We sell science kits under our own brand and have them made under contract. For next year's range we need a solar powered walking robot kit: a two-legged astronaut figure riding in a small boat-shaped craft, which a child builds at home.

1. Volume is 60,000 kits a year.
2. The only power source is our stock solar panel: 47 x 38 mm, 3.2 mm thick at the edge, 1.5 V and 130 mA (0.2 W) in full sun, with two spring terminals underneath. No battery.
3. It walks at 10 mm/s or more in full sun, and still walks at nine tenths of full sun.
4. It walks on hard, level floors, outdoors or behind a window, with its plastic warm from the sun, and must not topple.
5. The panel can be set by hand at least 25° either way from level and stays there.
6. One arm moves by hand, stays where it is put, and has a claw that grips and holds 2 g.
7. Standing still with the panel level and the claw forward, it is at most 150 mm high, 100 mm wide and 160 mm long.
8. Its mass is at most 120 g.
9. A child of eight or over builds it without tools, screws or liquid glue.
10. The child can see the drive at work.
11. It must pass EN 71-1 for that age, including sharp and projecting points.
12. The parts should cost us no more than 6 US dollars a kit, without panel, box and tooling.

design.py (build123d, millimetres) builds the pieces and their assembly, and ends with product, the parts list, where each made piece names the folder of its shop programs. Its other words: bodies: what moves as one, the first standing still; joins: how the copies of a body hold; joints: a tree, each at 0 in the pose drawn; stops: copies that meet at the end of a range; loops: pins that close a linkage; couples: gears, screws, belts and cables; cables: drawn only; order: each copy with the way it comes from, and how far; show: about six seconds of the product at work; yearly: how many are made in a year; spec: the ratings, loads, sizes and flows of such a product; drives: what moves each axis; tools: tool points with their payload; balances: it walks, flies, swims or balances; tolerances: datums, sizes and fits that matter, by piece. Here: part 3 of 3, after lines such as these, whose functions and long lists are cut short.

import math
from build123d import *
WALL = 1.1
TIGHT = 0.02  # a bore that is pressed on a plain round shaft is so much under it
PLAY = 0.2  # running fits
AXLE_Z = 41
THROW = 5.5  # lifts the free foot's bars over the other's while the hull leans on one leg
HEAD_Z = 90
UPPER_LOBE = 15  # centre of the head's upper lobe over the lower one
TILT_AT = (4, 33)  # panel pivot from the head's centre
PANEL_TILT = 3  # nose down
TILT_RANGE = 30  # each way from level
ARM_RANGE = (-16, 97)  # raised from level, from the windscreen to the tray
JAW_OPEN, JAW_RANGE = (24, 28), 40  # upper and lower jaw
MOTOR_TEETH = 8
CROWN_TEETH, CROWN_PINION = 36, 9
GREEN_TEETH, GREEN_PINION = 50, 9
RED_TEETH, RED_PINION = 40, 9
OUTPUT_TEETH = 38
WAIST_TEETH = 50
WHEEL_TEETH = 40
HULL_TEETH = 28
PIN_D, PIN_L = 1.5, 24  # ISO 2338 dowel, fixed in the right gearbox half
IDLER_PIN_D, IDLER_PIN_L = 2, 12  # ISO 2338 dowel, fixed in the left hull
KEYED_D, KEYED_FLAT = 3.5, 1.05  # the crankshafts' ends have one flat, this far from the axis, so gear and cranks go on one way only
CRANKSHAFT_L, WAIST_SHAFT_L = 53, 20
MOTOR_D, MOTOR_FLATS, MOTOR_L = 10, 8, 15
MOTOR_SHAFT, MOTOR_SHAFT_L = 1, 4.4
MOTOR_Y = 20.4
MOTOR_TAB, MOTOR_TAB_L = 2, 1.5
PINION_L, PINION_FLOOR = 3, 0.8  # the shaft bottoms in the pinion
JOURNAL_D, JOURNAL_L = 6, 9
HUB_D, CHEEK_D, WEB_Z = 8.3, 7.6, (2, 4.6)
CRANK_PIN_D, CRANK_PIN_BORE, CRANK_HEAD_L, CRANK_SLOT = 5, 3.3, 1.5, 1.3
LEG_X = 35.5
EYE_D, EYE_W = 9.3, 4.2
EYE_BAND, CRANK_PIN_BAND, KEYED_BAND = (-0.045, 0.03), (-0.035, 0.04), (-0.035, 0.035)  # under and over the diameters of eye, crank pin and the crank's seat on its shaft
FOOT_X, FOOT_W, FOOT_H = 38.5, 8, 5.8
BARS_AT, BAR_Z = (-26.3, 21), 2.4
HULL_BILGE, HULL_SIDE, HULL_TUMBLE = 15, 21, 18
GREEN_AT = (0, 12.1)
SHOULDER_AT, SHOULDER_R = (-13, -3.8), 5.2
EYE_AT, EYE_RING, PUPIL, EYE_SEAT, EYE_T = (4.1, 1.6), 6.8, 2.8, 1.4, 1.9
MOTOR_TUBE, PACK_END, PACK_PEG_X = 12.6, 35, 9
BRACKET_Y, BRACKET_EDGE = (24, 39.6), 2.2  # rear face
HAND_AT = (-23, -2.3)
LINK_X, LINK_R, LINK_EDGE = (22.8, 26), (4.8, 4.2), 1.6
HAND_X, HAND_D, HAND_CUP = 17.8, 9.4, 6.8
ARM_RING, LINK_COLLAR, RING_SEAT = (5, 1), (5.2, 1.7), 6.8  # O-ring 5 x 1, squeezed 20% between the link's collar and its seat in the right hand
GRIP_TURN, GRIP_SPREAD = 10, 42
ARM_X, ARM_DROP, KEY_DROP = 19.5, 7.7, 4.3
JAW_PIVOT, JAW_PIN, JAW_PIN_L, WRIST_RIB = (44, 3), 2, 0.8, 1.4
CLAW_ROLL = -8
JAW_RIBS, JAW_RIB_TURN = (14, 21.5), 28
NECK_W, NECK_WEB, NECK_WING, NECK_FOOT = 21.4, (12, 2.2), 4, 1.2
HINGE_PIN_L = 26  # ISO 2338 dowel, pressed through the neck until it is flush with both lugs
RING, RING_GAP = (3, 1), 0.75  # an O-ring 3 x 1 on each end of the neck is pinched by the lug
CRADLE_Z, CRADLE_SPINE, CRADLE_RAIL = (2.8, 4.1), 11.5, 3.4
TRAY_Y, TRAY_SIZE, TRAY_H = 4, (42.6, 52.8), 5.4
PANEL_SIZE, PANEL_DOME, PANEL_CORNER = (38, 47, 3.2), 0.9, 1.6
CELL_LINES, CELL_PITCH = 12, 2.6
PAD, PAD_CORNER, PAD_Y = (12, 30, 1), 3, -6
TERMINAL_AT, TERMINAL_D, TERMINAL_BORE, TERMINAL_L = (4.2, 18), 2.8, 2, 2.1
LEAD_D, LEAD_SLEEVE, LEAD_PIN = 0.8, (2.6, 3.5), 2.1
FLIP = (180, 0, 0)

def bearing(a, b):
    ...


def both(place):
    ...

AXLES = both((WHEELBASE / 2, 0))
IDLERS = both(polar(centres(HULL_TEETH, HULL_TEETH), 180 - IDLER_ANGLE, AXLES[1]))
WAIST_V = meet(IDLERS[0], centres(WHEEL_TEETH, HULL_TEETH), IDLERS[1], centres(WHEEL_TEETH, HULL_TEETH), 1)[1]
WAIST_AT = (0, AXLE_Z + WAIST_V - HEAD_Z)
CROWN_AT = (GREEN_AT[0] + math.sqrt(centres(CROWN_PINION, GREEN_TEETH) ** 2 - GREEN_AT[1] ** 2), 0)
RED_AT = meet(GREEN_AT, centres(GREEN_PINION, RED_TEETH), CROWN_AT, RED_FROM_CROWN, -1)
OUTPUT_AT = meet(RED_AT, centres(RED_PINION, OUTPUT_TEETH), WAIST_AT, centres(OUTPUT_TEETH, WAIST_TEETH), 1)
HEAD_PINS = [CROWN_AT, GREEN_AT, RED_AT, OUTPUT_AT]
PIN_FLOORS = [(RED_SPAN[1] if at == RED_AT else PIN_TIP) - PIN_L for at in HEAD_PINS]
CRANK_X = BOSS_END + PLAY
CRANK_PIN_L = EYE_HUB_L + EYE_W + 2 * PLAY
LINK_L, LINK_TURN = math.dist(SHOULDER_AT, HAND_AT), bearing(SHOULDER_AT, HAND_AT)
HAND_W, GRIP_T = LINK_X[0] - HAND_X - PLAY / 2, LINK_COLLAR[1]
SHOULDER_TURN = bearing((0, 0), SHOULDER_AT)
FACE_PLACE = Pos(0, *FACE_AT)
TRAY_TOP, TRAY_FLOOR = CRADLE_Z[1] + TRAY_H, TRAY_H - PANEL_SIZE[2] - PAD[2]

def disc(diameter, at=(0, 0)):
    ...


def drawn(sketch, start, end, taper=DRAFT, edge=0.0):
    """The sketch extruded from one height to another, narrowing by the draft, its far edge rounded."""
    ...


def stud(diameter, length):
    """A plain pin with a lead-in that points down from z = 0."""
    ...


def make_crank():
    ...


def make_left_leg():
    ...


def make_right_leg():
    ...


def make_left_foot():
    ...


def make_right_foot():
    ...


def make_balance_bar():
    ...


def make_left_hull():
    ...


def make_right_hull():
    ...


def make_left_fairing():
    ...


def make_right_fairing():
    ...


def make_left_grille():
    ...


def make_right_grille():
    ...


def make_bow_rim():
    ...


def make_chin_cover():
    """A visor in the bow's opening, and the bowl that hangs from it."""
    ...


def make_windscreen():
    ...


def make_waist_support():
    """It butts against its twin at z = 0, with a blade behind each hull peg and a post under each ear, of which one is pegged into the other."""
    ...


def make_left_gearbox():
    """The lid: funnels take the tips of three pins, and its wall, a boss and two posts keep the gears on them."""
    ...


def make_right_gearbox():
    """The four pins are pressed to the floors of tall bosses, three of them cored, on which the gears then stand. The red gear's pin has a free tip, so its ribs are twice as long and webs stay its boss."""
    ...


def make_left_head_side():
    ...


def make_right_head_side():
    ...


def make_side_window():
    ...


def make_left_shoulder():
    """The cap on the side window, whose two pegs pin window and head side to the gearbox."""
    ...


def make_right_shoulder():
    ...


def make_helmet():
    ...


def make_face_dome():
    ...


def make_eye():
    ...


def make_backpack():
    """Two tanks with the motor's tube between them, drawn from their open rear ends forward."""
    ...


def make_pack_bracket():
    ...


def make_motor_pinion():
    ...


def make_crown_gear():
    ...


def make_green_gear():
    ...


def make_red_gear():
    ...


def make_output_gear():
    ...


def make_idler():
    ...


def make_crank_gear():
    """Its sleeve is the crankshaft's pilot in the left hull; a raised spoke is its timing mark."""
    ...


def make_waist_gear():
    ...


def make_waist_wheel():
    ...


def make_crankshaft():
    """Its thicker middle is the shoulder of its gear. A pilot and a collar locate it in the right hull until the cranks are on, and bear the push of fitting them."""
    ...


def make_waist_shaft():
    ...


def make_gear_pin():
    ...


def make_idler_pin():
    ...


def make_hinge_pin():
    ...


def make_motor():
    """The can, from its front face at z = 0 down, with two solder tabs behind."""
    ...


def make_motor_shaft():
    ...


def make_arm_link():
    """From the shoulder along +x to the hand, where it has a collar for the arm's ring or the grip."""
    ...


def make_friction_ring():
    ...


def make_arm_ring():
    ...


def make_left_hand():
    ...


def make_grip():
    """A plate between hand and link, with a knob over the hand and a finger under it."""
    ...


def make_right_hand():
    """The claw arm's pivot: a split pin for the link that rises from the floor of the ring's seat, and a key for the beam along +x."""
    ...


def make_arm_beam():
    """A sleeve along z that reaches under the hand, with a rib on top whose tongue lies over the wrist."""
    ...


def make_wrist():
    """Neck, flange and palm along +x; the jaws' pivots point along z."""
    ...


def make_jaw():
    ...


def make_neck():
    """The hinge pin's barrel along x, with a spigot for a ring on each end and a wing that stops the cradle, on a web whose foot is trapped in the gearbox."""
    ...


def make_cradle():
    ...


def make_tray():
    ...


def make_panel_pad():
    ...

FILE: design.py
def make_solar_panel():
    width, length, thickness = PANEL_SIZE
    shoulder = 3.5
    with BuildPart() as panel:
        with BuildSketch():
            RectangleRounded(width, length, PANEL_CORNER)
        extrude(amount=thickness)
        for z, inset in ((thickness, 0), (thickness + PANEL_DOME, shoulder)):
            with BuildSketch(Plane.XY.offset(z)):
                RectangleRounded(width - 2 * inset, length - 2 * inset, PANEL_CORNER)
        loft()
        with BuildSketch(Plane.XY.offset(thickness + PANEL_DOME)):
            with GridLocations(CELL_PITCH, 0, CELL_LINES, 1):
                Rectangle(0.3, length - 2 * shoulder - 2)
            with Locations((0, shoulder + 2.5 - length / 2)):
                Rectangle(width - 2 * shoulder - 1, 0.7)
        extrude(amount=-0.1, mode=Mode.SUBTRACT)
    return panel.part


def make_panel_terminal():
    """A close-wound spring under the panel, into which a lead's pin is pushed."""
    with BuildPart() as terminal:
        with BuildSketch():
            Circle(TERMINAL_D / 2)
            Circle(TERMINAL_BORE / 2, mode=Mode.SUBTRACT)
        extrude(amount=-TERMINAL_L)
    return terminal.part


def make_lead_plug():
    """The pin crimped on a lead's end, and its sleeve below z = 0."""
    diameter, length = LEAD_SLEEVE
    with BuildPart() as plug:
        add(stud(LEAD_PIN, TERMINAL_L - PLAY), rotation=FLIP)
        add(drawn(disc(diameter), 0, -length, 0, edge=0.5))
    return plug.part


def mesh(at, count, turn, other_at, other_count):
    """The angle at which the other gear's gaps take the teeth of one that stands at turn."""
    line = bearing(at, other_at)
    return line + 180 + 180 / other_count - (turn - line) * count / other_count


LEFT = Plane.YZ.location
RIGHT = Rot(0, 0, 180) * LEFT
FRONT = Plane.XZ.location
REAR = Rot(0, 0, 180) * FRONT
HULL_PLACE = Pos(0, 0, AXLE_Z)
WAIST_PLACE = Pos(0, 0, AXLE_Z + WAIST_V)
HEAD_PLACE = Pos(0, 0, HEAD_Z)
TILT_PLACE = HEAD_PLACE * Pos(0, *TILT_AT) * Rot(PANEL_TILT, 0, 0)
PANEL_PLACE = TILT_PLACE * Pos(0, TRAY_Y, TRAY_TOP - PANEL_SIZE[2])
MOTOR_PLACE = HEAD_PLACE * Pos(0, MOTOR_Y, 0) * FRONT
HAND_PLACE = HEAD_PLACE * Pos(0, *HAND_AT)
ARM_PLACE = HAND_PLACE * Pos(-ARM_X, 0, -ARM_DROP)
CLAW_PLACE = ARM_PLACE * Rot(0, CLAW_ROLL, 0)
JAW_PLACES = [CLAW_PLACE * Rot(0, roll, 0) * Pos(0, -JAW_PIVOT[0], JAW_PIVOT[1]) * Rot(-angle, 0, -90) for roll, angle in zip((0, 180), JAW_OPEN)]

FRONT_IDLER_TURN = mesh(AXLES[0], HULL_TEETH, 0, IDLERS[0], HULL_TEETH)
REAR_IDLER_TURN = mesh(AXLES[1], HULL_TEETH, 0, IDLERS[1], HULL_TEETH)
WAIST_TURN = mesh(IDLERS[0], HULL_TEETH, FRONT_IDLER_TURN, (0, WAIST_V), WHEEL_TEETH)
OUTPUT_TURN = mesh(WAIST_AT, WAIST_TEETH, WAIST_TURN, OUTPUT_AT, OUTPUT_TEETH)
RED_TURN = mesh(OUTPUT_AT, OUTPUT_TEETH, OUTPUT_TURN, RED_AT, RED_PINION)
GREEN_TURN = mesh(RED_AT, RED_TEETH, RED_TURN, GREEN_AT, GREEN_PINION)
CROWN_TURN = mesh(GREEN_AT, GREEN_TEETH, GREEN_TURN, CROWN_AT, CROWN_PINION)
MOTOR_TURN = 180 / MOTOR_TEETH + CROWN_TURN * CROWN_TEETH / MOTOR_TEETH

if __name__ == "__main__":
    crank, bar, pin, support, wheel = make_crank(), make_balance_bar(), make_gear_pin(), make_waist_support(), make_waist_wheel()
    idler, crank_gear, crankshaft, window, eye = make_idler(), make_crank_gear(), make_crankshaft(), make_side_window(), make_eye()
    link, jaw, terminal, plug, idler_pin, ring = make_arm_link(), make_jaw(), make_panel_terminal(), make_lead_plug(), make_idler_pin(), make_friction_ring()
    assembly = Compound(children=[
        HULL_PLACE * LEFT * make_left_hull(),  # Left hull-1

        HULL_PLACE * RIGHT * make_right_hull(),  # Right hull-1
        HULL_PLACE * LEFT * make_left_fairing(),  # Left fairing-1
        HULL_PLACE * RIGHT * make_right_fairing(),  # Right fairing-1
        HULL_PLACE * LEFT * make_left_grille(),  # Left grille-1
        HULL_PLACE * RIGHT * make_right_grille(),  # Right grille-1
        HULL_PLACE * FRONT * make_bow_rim(),  # Bow rim-1
        HULL_PLACE * FRONT * make_chin_cover(),  # Chin cover-1
        HULL_PLACE * FRONT * make_windscreen(),  # Windscreen-1
        *[HULL_PLACE * Pos(0, *at) * crankshaft for at in AXLES],  # Crankshaft
        *[HULL_PLACE * LEFT * Pos(*at) * crank_gear for at in AXLES],  # Crank gear
        *[HULL_PLACE * LEFT * Location(at, turn) * idler for at, turn in zip(IDLERS, (FRONT_IDLER_TURN, REAR_IDLER_TURN))],  # Idler
        *[Pos(way * CRANK_X, y, AXLE_Z) * side * crank for way, side in ((1, LEFT), (-1, RIGHT)) for y, _ in AXLES],  # Crank
        Pos(LEG_X, THROW, AXLE_Z) * LEFT * make_left_leg(),  # Left leg-1
        Pos(-LEG_X, -THROW, AXLE_Z) * RIGHT * make_right_leg(),  # Right leg-1
        Pos(FOOT_X, THROW, 0) * make_left_foot(),  # Left foot-1
        Pos(-FOOT_X, -THROW, 0) * make_right_foot(),  # Right foot-1
        *[Pos(way * (FOOT_X - FOOT_W / 2), way * THROW + y, 0) * side * bar for way, side in ((1, REAR), (-1, FRONT)) for y in BARS_AT],  # Balance bar
        *[WAIST_PLACE * side * support for side in (LEFT, RIGHT)],  # Waist support
        *[WAIST_PLACE * Rot(WAIST_TURN, 0, 0) * side * wheel for side in (LEFT, RIGHT)],  # Waist wheel
        WAIST_PLACE * Rot(WAIST_TURN, 0, 0) * LEFT * make_waist_gear(),  # Waist gear-1
        WAIST_PLACE * Rot(WAIST_TURN, 0, 0) * make_waist_shaft(),  # Waist shaft-1
        HEAD_PLACE * LEFT * make_left_gearbox(),  # Left gearbox-1
        HEAD_PLACE * RIGHT * make_right_gearbox(),  # Right gearbox-1
        HEAD_PLACE * LEFT * Location(CROWN_AT, CROWN_TURN) * make_crown_gear(),  # Crown gear-1
        HEAD_PLACE * LEFT * Location(GREEN_AT, GREEN_TURN) * make_green_gear(),  # Green gear-1
        HEAD_PLACE * LEFT * Location(RED_AT, RED_TURN) * make_red_gear(),  # Red gear-1
        HEAD_PLACE * LEFT * Location(OUTPUT_AT, OUTPUT_TURN) * make_output_gear(),  # Output gear-1
        *[HEAD_PLACE * LEFT * Pos(*at, floor) * pin for at, floor in zip(HEAD_PINS, PIN_FLOORS)],  # Gear pin
        *[HULL_PLACE * LEFT * Pos(*at, HULL_SIDE - WALL - IDLER_PIN_L) * idler_pin for at in IDLERS],  # Idler pin
        MOTOR_PLACE * make_motor(),  # Motor-1
        MOTOR_PLACE * make_motor_shaft(),  # Motor shaft-1
        MOTOR_PLACE * Location((0, 0, MOTOR_SHAFT_L - PINION_L), MOTOR_TURN) * make_motor_pinion(),  # Motor pinion-1
        HEAD_PLACE * Pos(0, PACK_END, 0) * FRONT * make_backpack(),  # Backpack-1
        HEAD_PLACE * Pos(0, BRACKET_Y[0], 0) * REAR * make_pack_bracket(),  # Pack bracket-1
        HEAD_PLACE * LEFT * make_left_head_side(),  # Left head side-1
        HEAD_PLACE * RIGHT * make_right_head_side(),  # Right head side-1
        *[HEAD_PLACE * Rot(SHOULDER_TURN + turn, 0, 0) * side * window for side, turn in ((LEFT, 0), (RIGHT, 180))],  # Side window
        HEAD_PLACE * LEFT * make_left_shoulder(),  # Left shoulder-1
        HEAD_PLACE * RIGHT * make_right_shoulder(),  # Right shoulder-1
        HEAD_PLACE * FRONT * make_helmet(),  # Helmet-1
        HEAD_PLACE * FRONT * FACE_PLACE * make_face_dome(),  # Face dome-1
        *[HEAD_PLACE * FRONT * FACE_PLACE * Pos(*at, EYE_SEAT) * eye for at in both(EYE_AT)],  # Eye
        HEAD_PLACE * Pos(LINK_X[0], *SHOULDER_AT) * Rot(LINK_TURN, 0, 0) * LEFT * link,  # Arm link-1
        HEAD_PLACE * Pos(-LINK_X[0], *SHOULDER_AT) * Rot(LINK_TURN + 180, 0, 0) * RIGHT * link,  # Arm link-2
        HAND_PLACE * Pos(HAND_X, 0, 0) * LEFT * make_left_hand(),  # Left hand-1
        HAND_PLACE * Pos(LINK_X[0], 0, 0) * Rot(-GRIP_TURN, 0, 0) * RIGHT * make_grip(),  # Grip-1
        HAND_PLACE * Pos(-HAND_X, 0, 0) * RIGHT * make_right_hand(),  # Right hand-1
        HAND_PLACE * Pos(-HAND_X - HAND_W + LINK_COLLAR[1] - 0.6 * ARM_RING[1], 0, 0) * RIGHT * make_arm_ring(),  # Arm ring-1
        ARM_PLACE * FRONT * make_arm_beam(),  # Arm beam-1
        CLAW_PLACE * RIGHT * make_wrist(),  # Wrist-1
        *[place * jaw for place in JAW_PLACES],  # Jaw
        HEAD_PLACE * Pos(0, *TILT_AT) * FRONT * make_neck(),  # Neck-1
        HEAD_PLACE * Pos((NECK_W - RING_GAP) / 2, *TILT_AT) * LEFT * ring,  # Friction ring-1
        HEAD_PLACE * Pos((RING_GAP - NECK_W) / 2, *TILT_AT) * RIGHT * ring,  # Friction ring-2
        HEAD_PLACE * Pos(-HINGE_PIN_L / 2, *TILT_AT) * LEFT * make_hinge_pin(),  # Hinge pin-1
        TILT_PLACE * make_cradle(),  # Cradle-1
        TILT_PLACE * Pos(0, TRAY_Y, CRADLE_Z[1]) * make_tray(),  # Tray-1
        PANEL_PLACE * Pos(0, PAD_Y, -PAD[2]) * make_panel_pad(),  # Panel pad-1
        PANEL_PLACE * make_solar_panel(),  # Solar panel-1
        *[PANEL_PLACE * Pos(x, y - TRAY_Y) * terminal for x, y in both(TERMINAL_AT)],  # Panel terminal
        *[PANEL_PLACE * Pos(x, y - TRAY_Y, -TERMINAL_L) * plug for x, y in both(TERMINAL_AT)],  # Lead plug
    ])

WHITE, ORANGE, CLEAR, SMOKED = "white plastic", "#ff6414 plastic", "clear", "#3c3c40 clear plastic"
MOULDINGS = {
    ORANGE: ["Left hull", "Right hull", "Bow rim", "Left foot", "Right foot", "Face dome", "Left hand", "Right hand", "Wrist"],
    WHITE: ["Left fairing", "Right fairing", "Left leg", "Right leg", "Waist support", "Pack bracket", "Left head side", "Right head side", "Left shoulder", "Right shoulder", "Helmet", "Eye", "Arm link", "Cradle", "Tray"],
    CLEAR: ["Left grille", "Right grille", "Windscreen", "Balance bar", "Left gearbox", "Right gearbox", "Grip", "Arm beam", "Jaw", "Neck"],
    SMOKED: ["Backpack", "Side window"],
    "#8a8486 clear plastic": ["Chin cover"],
}
DRIVE_PIECES = {"Motor pinion": WHITE, "Crown gear": WHITE, "Green gear": "#35a535 plastic", "Red gear": "#d01818 plastic", "Output gear": WHITE, "Waist gear": ORANGE, "Waist wheel": "#a5a3a3 plastic", "Idler": WHITE, "Crank gear": WHITE, "Crankshaft": WHITE, "Waist shaft": WHITE, "Crank": ORANGE}
MOTOR = "DC motor M20, 1.2 V, 14000 rpm, 40 mA unloaded"
PANEL = "solar panel 47 x 38, 1.5 V 130 mA, with two spring terminals"


def made(name, material, finish):
    return {"folder": name.lower().replace(" ", "_"), "material": material, "finish": finish}


def point(place, *local):
    """Where a point of a piece lies in the robot."""
    return [round(v, 3) for v in (place * Pos(*local)).position]


def way(place, *local):
    """Where a direction of a piece points in the robot."""
    return [round(v, 4) for v in (place * Pos(*local)).position - place.position]


def hinge(name, at, axis=(1, 0, 0), on="body", **more):
    return {"name": name, "type": "hinge", "on": on, "moves": name, "at": at, "axis": list(axis), **more}


def geared(follower, its_gear, its_teeth, driver, gear, count):
    return {"follows": follower, "drive": driver, "ratio": -count / its_teeth, "between": [its_gear, gear]}


def held(band, *places):
    return [{"at": list(at), "size": list(band)} for at in places]


def put(copies, source, travel, **more):
    return {"put": copies.split(", "), "from": list(source), "travel": travel, **more}


def group(name, first, *steps):
    return {"group": name, "steps": [{"put": [first]}, *steps]}


def lead(x):
    """From a tab of the motor up through the bracket's slit, along the pack and up the back of the head to its plug."""
    tab, side = MOTOR_Y + MOTOR_L + MOTOR_TAB_L / 2, math.copysign(1, x)
    plug = (side * TERMINAL_AT[0], TERMINAL_AT[1] - TRAY_Y, -TERMINAL_L - LEAD_SLEEVE[1])
    return [["body", [x, tab, HEAD_Z + 0.7], [0, 0, 1]], ["body", [x, tab, HEAD_Z + MOTOR_TUBE / 2], [0, 0, 1]], ["body", [x, BRACKET_Y[0] + 2, HEAD_Z + MOTOR_D], [0, -1, 0]], ["body", [x, MOTOR_Y - 2, HEAD_Z + UPPER_LOBE + 3], [0, 0, 1]], ["panel", point(PANEL_PLACE, *plug), way(PANEL_PLACE, 0, 0, 1)]]


FROM_LEFT, FROM_RIGHT, FROM_FRONT, FROM_REAR, FROM_ABOVE = (1, 0, 0), (-1, 0, 0), (0, -1, 0), (0, 1, 0), (0, 0, 1)
SIDES = [("Left", 1, FROM_LEFT, FROM_RIGHT), ("Right", 2, FROM_RIGHT, FROM_LEFT)]  # name, number of its copies, outward, inward
HEAD_GEARS = {"crown": "Crown gear-1", "green": "Green gear-1", "red": "Red gear-1", "output": "Output gear-1"}
GREASE = "silicone grease"  # a sachet comes with the kit; its film is not drawn
PANEL_WAY = way(TILT_PLACE, 0, 0, 1)

PRESSED = [
    ("Left hull-1", "Right hull-1"), ("Left gearbox-1", "Right gearbox-1"), ("Motor pinion-1", "Motor shaft-1"),
    *[(f"Gear pin-{k}", "Right gearbox-1") for k in (1, 2, 3, 4)],
    ("Waist support-1", "Waist support-2"), ("Hinge pin-1", "Neck-1"),
    *[(f"Idler pin-{k}", "Left hull-1") for k in (1, 2)],
    *[(f"Crank gear-{k}", f"Crankshaft-{k}") for k in (1, 2)],
    *[(f"Crank-{k + n}", f"Crankshaft-{k}") for k in (1, 2) for n in (0, 2)],
    *[(gear, "Waist shaft-1") for gear in ("Waist gear-1", "Waist wheel-1", "Waist wheel-2")],
    *[(f"Lead plug-{k}", f"Panel terminal-{k}") for k in (1, 2)],
    ("Face dome-1", "Helmet-1"), ("Eye-1", "Face dome-1"), ("Eye-2", "Face dome-1"), ("Pack bracket-1", "Backpack-1"),
    ("Left hand-1", "Arm link-1"), ("Grip-1", "Arm link-1"), ("Arm beam-1", "Right hand-1"), ("Wrist-1", "Arm beam-1"),
]
for side, k, _, _ in SIDES:
    PRESSED += [(cover, f"{side} hull-1") for cover in (f"{side} fairing-1", f"{side} grille-1", f"Waist support-{k}", "Bow rim-1", "Chin cover-1", "Windscreen-1")]
    PRESSED += [(cover, f"{side} gearbox-1") for cover in (f"Waist support-{k}", f"{side} shoulder-1", "Helmet-1", "Backpack-1")]
    PRESSED += [(f"{side} head side-1", f"{side} shoulder-1"), (f"Arm link-{k}", f"{side} shoulder-1"), (f"{side} foot-1", f"{side} leg-1")]
    PRESSED += [(f"Balance bar-{2 * k - n}", f"{side} foot-1") for n in (1, 0)]
SNAPPED = [*[(f"{side} leg-1", f"Crank-{2 * k - n}") for side, k, _, _ in SIDES for n in (1, 0)], ("Arm link-2", "Right hand-1"), ("Jaw-1", "Wrist-1"), ("Jaw-2", "Wrist-1"), ("Tray-1", "Cradle-1")]

product = {
    "name": "Solar walker",
    "yearly": 60000,
    "pieces": {
        **{name: made(name, "ABS", finish) for finish, names in MOULDINGS.items() for name in names},
        **{name: made(name, "acetal (POM)", finish) for name, finish in DRIVE_PIECES.items()},
        "Panel pad": made("Panel pad", "foam", "white"),
        "Gear pin": {"bought": f"ISO2338 {PIN_D}x{PIN_L}"},
        "Idler pin": {"bought": f"ISO2338 {IDLER_PIN_D}x{IDLER_PIN_L}"},
        "Hinge pin": {"bought": f"ISO2338 {PIN_D}x{HINGE_PIN_L}"},
        "Friction ring": {"bought": "ORING 3x1"},
        "Arm ring": {"bought": "ORING 5x1"},
        "Motor": {"bought": MOTOR, "material": "steel", "finish": "zinc steel", "grams": 3.9},
        "Motor shaft": {"bought": MOTOR, "material": "steel", "finish": "steel", "grams": 0.1},
        "Solar panel": {"bought": PANEL, "material": "epoxy", "finish": "#141a38 plastic", "grams": 7},
        "Panel terminal": {"bought": PANEL, "material": "steel", "finish": "nickel", "grams": 0.04},
        "Lead plug": {"bought": "crimp pin 2 mm for 30 AWG, insulated", "material": "brass", "finish": "black plastic", "grams": 0.07},
    },
    "bodies": {
        "body": ["Right hull-1"],
        "front crank": ["Crankshaft-1", "Crank gear-1", "Crank-1", "Crank-3"],
        "rear crank": ["Crankshaft-2", "Crank gear-2", "Crank-2", "Crank-4"],
        **{name: [gear] for name, gear in HEAD_GEARS.items()},
        "front idler": ["Idler-1"],
        "rear idler": ["Idler-2"],
        "waist": ["Waist shaft-1", "Waist gear-1", "Waist wheel-1", "Waist wheel-2"],
        "rotor": ["Motor shaft-1", "Motor pinion-1"],
        "left leg": ["Left leg-1", "Left foot-1", "Balance bar-1", "Balance bar-2"],
        "right leg": ["Right leg-1", "Right foot-1", "Balance bar-3", "Balance bar-4"],
        "panel": ["Cradle-1", "Tray-1", "Panel pad-1", "Solar panel-1", "Panel terminal-1", "Panel terminal-2", "Lead plug-1", "Lead plug-2"],
        "arm": ["Right hand-1", "Arm beam-1", "Wrist-1"],
        "upper jaw": ["Jaw-1"],
        "lower jaw": ["Jaw-2"],
    },
    # Pad and panel are held by the foam tape's own adhesive, and the tray by hooks and two detents: glue and snap
    "joins": [*[[*pair, "press"] for pair in PRESSED], *[[*pair, "snap"] for pair in SNAPPED], ["Panel pad-1", "Tray-1", "glue"], ["Solar panel-1", "Panel pad-1", "glue"]],
    "joints": [
        *[hinge(name, point(HULL_PLACE, 0, *at)) for name, at in zip(("front crank", "rear crank", "front idler", "rear idler"), AXLES + IDLERS)],
        *[hinge(name, point(HEAD_PLACE, 0, *at)) for name, at in zip(("waist", *HEAD_GEARS), [WAIST_AT, *HEAD_PINS])],
        hinge("rotor", point(MOTOR_PLACE, 0, 0, 0), (0, 1, 0)),
        *[hinge(name, [sign * (LEG_X + EYE_W / 2), AXLES[0][0] + sign * THROW, AXLE_Z], on="front crank") for name, sign in (("left leg", 1), ("right leg", -1))],
        hinge("panel", point(TILT_PLACE, 0, 0, 0), range=[-TILT_RANGE - PANEL_TILT, TILT_RANGE - PANEL_TILT], holds_by=["Cradle-1", "Friction ring-1"]),
        hinge("arm", point(HAND_PLACE, -LINK_X[0], 0, 0), (-1, 0, 0), range=list(ARM_RANGE), holds_by=["Right hand-1", "Arm ring-1"]),
        *[hinge(name, point(place, 0, 0, 0), way(place, 0, -1, 0), "arm", range=[-angle, JAW_RANGE - angle], holds_by=[f"Jaw-{k}", "Wrist-1"]) for k, (name, place, angle) in enumerate(zip(("upper jaw", "lower jaw"), JAW_PLACES, JAW_OPEN), 1)],
    ],
    # The arm has no stop of its own: it meets the windscreen and, sooner or later as jaws and panel are set, the tray
    "stops": [
        *[{"joint": "panel", "at": end - PANEL_TILT, "between": ["Cradle-1", "Neck-1"]} for end in (-TILT_RANGE, TILT_RANGE)],
        {"joint": "arm", "at": ARM_RANGE[0], "between": ["Arm beam-1", "Windscreen-1"]},
        {"joint": "arm", "at": ARM_RANGE[1], "between": ["Jaw-1", "Tray-1"]},
        *[{"joint": name, "at": end - angle, "between": [f"Jaw-{k}", "Wrist-1"]} for k, (name, angle) in enumerate(zip(("upper jaw", "lower jaw"), JAW_OPEN), 1) for end in (0, JAW_RANGE)],
    ],
    "loops": [{"between": [name, "rear crank"], "at": [sign * (LEG_X + EYE_W / 2), AXLES[1][0] + sign * THROW, AXLE_Z], "axis": [1, 0, 0]} for name, sign in (("left leg", 1), ("right leg", -1))],
    "couples": [
        geared("front idler", "Idler-1", HULL_TEETH, "front crank", "Crank gear-1", HULL_TEETH),
        geared("waist", "Waist wheel-1", WHEEL_TEETH, "front idler", "Idler-1", HULL_TEETH),
        geared("rear idler", "Idler-2", HULL_TEETH, "waist", "Waist wheel-1", WHEEL_TEETH),
        geared("rear crank", "Crank gear-2", HULL_TEETH, "rear idler", "Idler-2", HULL_TEETH),
        geared("output", "Output gear-1", OUTPUT_TEETH, "waist", "Waist gear-1", WAIST_TEETH),
        geared("red", "Red gear-1", RED_PINION, "output", "Output gear-1", OUTPUT_TEETH),
        geared("green", "Green gear-1", GREEN_PINION, "red", "Red gear-1", RED_TEETH),
        geared("crown", "Crown gear-1", CROWN_PINION, "green", "Green gear-1", GREEN_TEETH),
        geared("rotor", "Motor pinion-1", MOTOR_TEETH, "crown", "Crown gear-1", CROWN_TEETH),
    ],
    # With its 3 ohm winding the motor gives 0.74 mN m an ampere, so the panel's 130 mA less 40 give 0.066 mN m, at 14000 rpm on 1.5 V.
    # 432 : 1 at 55% makes that 15.7 mN m at 32 rpm, and 12 mm a second; the panel's current sets the peak.
    # On one foot, lifting takes 4.9 mN m and the greased eyes and journals 4.8, which is 74% of full sun; with dry eyes it takes 14.4 in all, or 94%.
    "drives": [{"joint": "front crank", "by": ["Motor-1", "Motor shaft-1"], "rated": 0.015, "peak": 0.0157, "speed": 190}],
    "tools": [{"on": "Wrist-1", "at": point(CLAW_PLACE, 0, -JAW_PIVOT[0] - JAW_RIBS[1], 0), "payload_kg": 0.002}],
    "balances": True,
    # One rail: the panel gives 1.5 V and 130 mA at its two springs, and a red and a black 30 AWG lead take them to the motor's tabs.
    # There is no driver, switch or sensor: shade stops the robot, and swapping the leads reverses it.
    # Each lead is soldered to its tab and knotted under the bracket; solder and knots are not drawn
    "cables": [{"d": LEAD_D, "finish": f"{colour} plastic", "through": lead(x)} for colour, x in (("red", MOTOR_TAB), ("black", -MOTOR_TAB))],
    "order": [
        *[group(f"crankshaft {k}", f"Crankshaft-{k}", put(f"Crank gear-{k}", FROM_LEFT, 25)) for k in (1, 2)],
        {"group": "motor", "steps": [{"put": ["Motor-1", "Motor shaft-1"]}, put("Motor pinion-1", FROM_FRONT, 8)]},
        group("waist", "Waist shaft-1", put("Waist gear-1", FROM_LEFT, 25), put("Waist support-2", FROM_RIGHT, 20), put("Waist wheel-2", FROM_RIGHT, 20, lubricate=GREASE)),
        group("helmet", "Helmet-1", put("Face dome-1", FROM_FRONT, 10), put("Eye-1, Eye-2", FROM_FRONT, 8)),
        group("claw", "Right hand-1", put("Arm ring-1", FROM_RIGHT, 10), put("Arm link-2", FROM_RIGHT, 12), put("Arm beam-1", FROM_FRONT, 15), put("Wrist-1", FROM_FRONT, 20), *[put(f"Jaw-{k}", way(place, 0, 0, 1), 15) for k, place in enumerate(JAW_PLACES, 1)]),
        group("left arm", "Arm link-1", put("Grip-1", FROM_RIGHT, 12), put("Left hand-1", FROM_RIGHT, 12)),
        *[group(f"{side} leg".lower(), f"{side} foot-1", put(f"Balance bar-{2 * k - 1}, Balance bar-{2 * k}", inward, 12), put(f"{side} leg-1", FROM_ABOVE, 10)) for side, k, _, inward in SIDES],
        group("panel", "Tray-1", put("Panel pad-1", PANEL_WAY, 10), put("Solar panel-1, Panel terminal-1, Panel terminal-2", PANEL_WAY, 15)),
        group(
            "astronaut", "Right gearbox-1",
            put("Gear pin-1, Gear pin-2, Gear pin-3, Gear pin-4", FROM_LEFT, 30, lubricate=GREASE),
            put("@waist", FROM_LEFT, 45),
            *[put(HEAD_GEARS[name], FROM_LEFT, 30, lubricate=GREASE) for name in ("output", "crown", "red", "green")],
            *[put(part, FROM_LEFT, 30) for part in ("Neck-1", "Waist support-1")],
            put("Waist wheel-1", FROM_LEFT, 20, lubricate=GREASE),
            put("Left gearbox-1", FROM_LEFT, 30),
            put("Backpack-1", FROM_REAR, 25), put("@motor", FROM_REAR, 25), put("Pack bracket-1", FROM_REAR, 20),
            *[put(part, out, 20) for side, k, out, _ in SIDES for part in (f"{side} head side-1", f"Side window-{k}", f"{side} shoulder-1")],
            put("@helmet", FROM_FRONT, 25),
        ),
        {"put": ["Left hull-1"]},
        put("Idler pin-1, Idler pin-2", FROM_RIGHT, 30, lubricate=GREASE),
        # Each crankshaft is stood in its bearing with the gear's mark at the hull's pointer; both marks are still in view when the astronaut's wheel has closed the train
        *[put(part, FROM_RIGHT, 70) for part in ("@crankshaft 1", "@crankshaft 2", "Idler-1, Idler-2", "@astronaut", "Right hull-1")],
        *[put(part, FROM_FRONT, 25) for part in ("Windscreen-1", "Bow rim-1", "Chin cover-1")],
        *[put(part, out, 25) for side, _, out, _ in SIDES for part in (f"{side} fairing-1", f"{side} grille-1")],
        *[put(f"Crank-{2 * k - 1}, Crank-{2 * k}", out, 25, lubricate=GREASE) for _, k, out, _ in SIDES],
        *[put(f"@{side} leg".lower(), out, 75, lubricate=GREASE) for side, _, out, _ in SIDES],
        put("@left arm", FROM_LEFT, 20),
        put("@claw", FROM_RIGHT, 25),
        *[put(f"Friction ring-{k}", out, 5) for _, k, out, _ in SIDES],
        put("Cradle-1", PANEL_WAY, 15),
        put("Hinge pin-1", FROM_LEFT, 40),
        put("@panel", way(TILT_PLACE, 0, -1, 0), 50),
        put("Lead plug-1, Lead plug-2", way(TILT_PLACE, 0, 0, -1), 6),
    ],
    "show": [
        {"move": {"panel": 20}, "seconds": 0.8},
        {"move": {"arm": 45, "upper jaw": -JAW_OPEN[0], "lower jaw": -JAW_OPEN[1]}, "seconds": 1},
        {"move": {"front crank": 720}, "seconds": 3.8, "steady": True},
        {"move": {"arm": 0, "upper jaw": 0, "lower jaw": 0, "panel": 0}, "seconds": 1},
    ],
    # The fits between foot and hull are held close: their play leans the hull, and lowers the free foot's bars toward the other's
    "tolerances": {
        **{f"{side} leg": {"features": held(EYE_BAND, *[(*eye, EYE_W / 2) for eye in AXLES])} for side, _, _, _ in SIDES},
        "Crank": {"features": held(CRANK_PIN_BAND, (THROW, CRANK_PIN_D / 2, WEB_Z[1] + CRANK_PIN_L - 1)) + held(KEYED_BAND, (0, (TIGHT - KEYED_D) / 2, -JOURNAL_L / 2))},
        "Crankshaft": {"features": held(KEYED_BAND, *[(x, 0, -KEYED_D / 2) for x in (1 - CRANKSHAFT_L / 2, CRANKSHAFT_L / 2 - 1)])},
    },
    "spec": {"volts": 1.5, "watts": 0.2, "grams": 90},
}
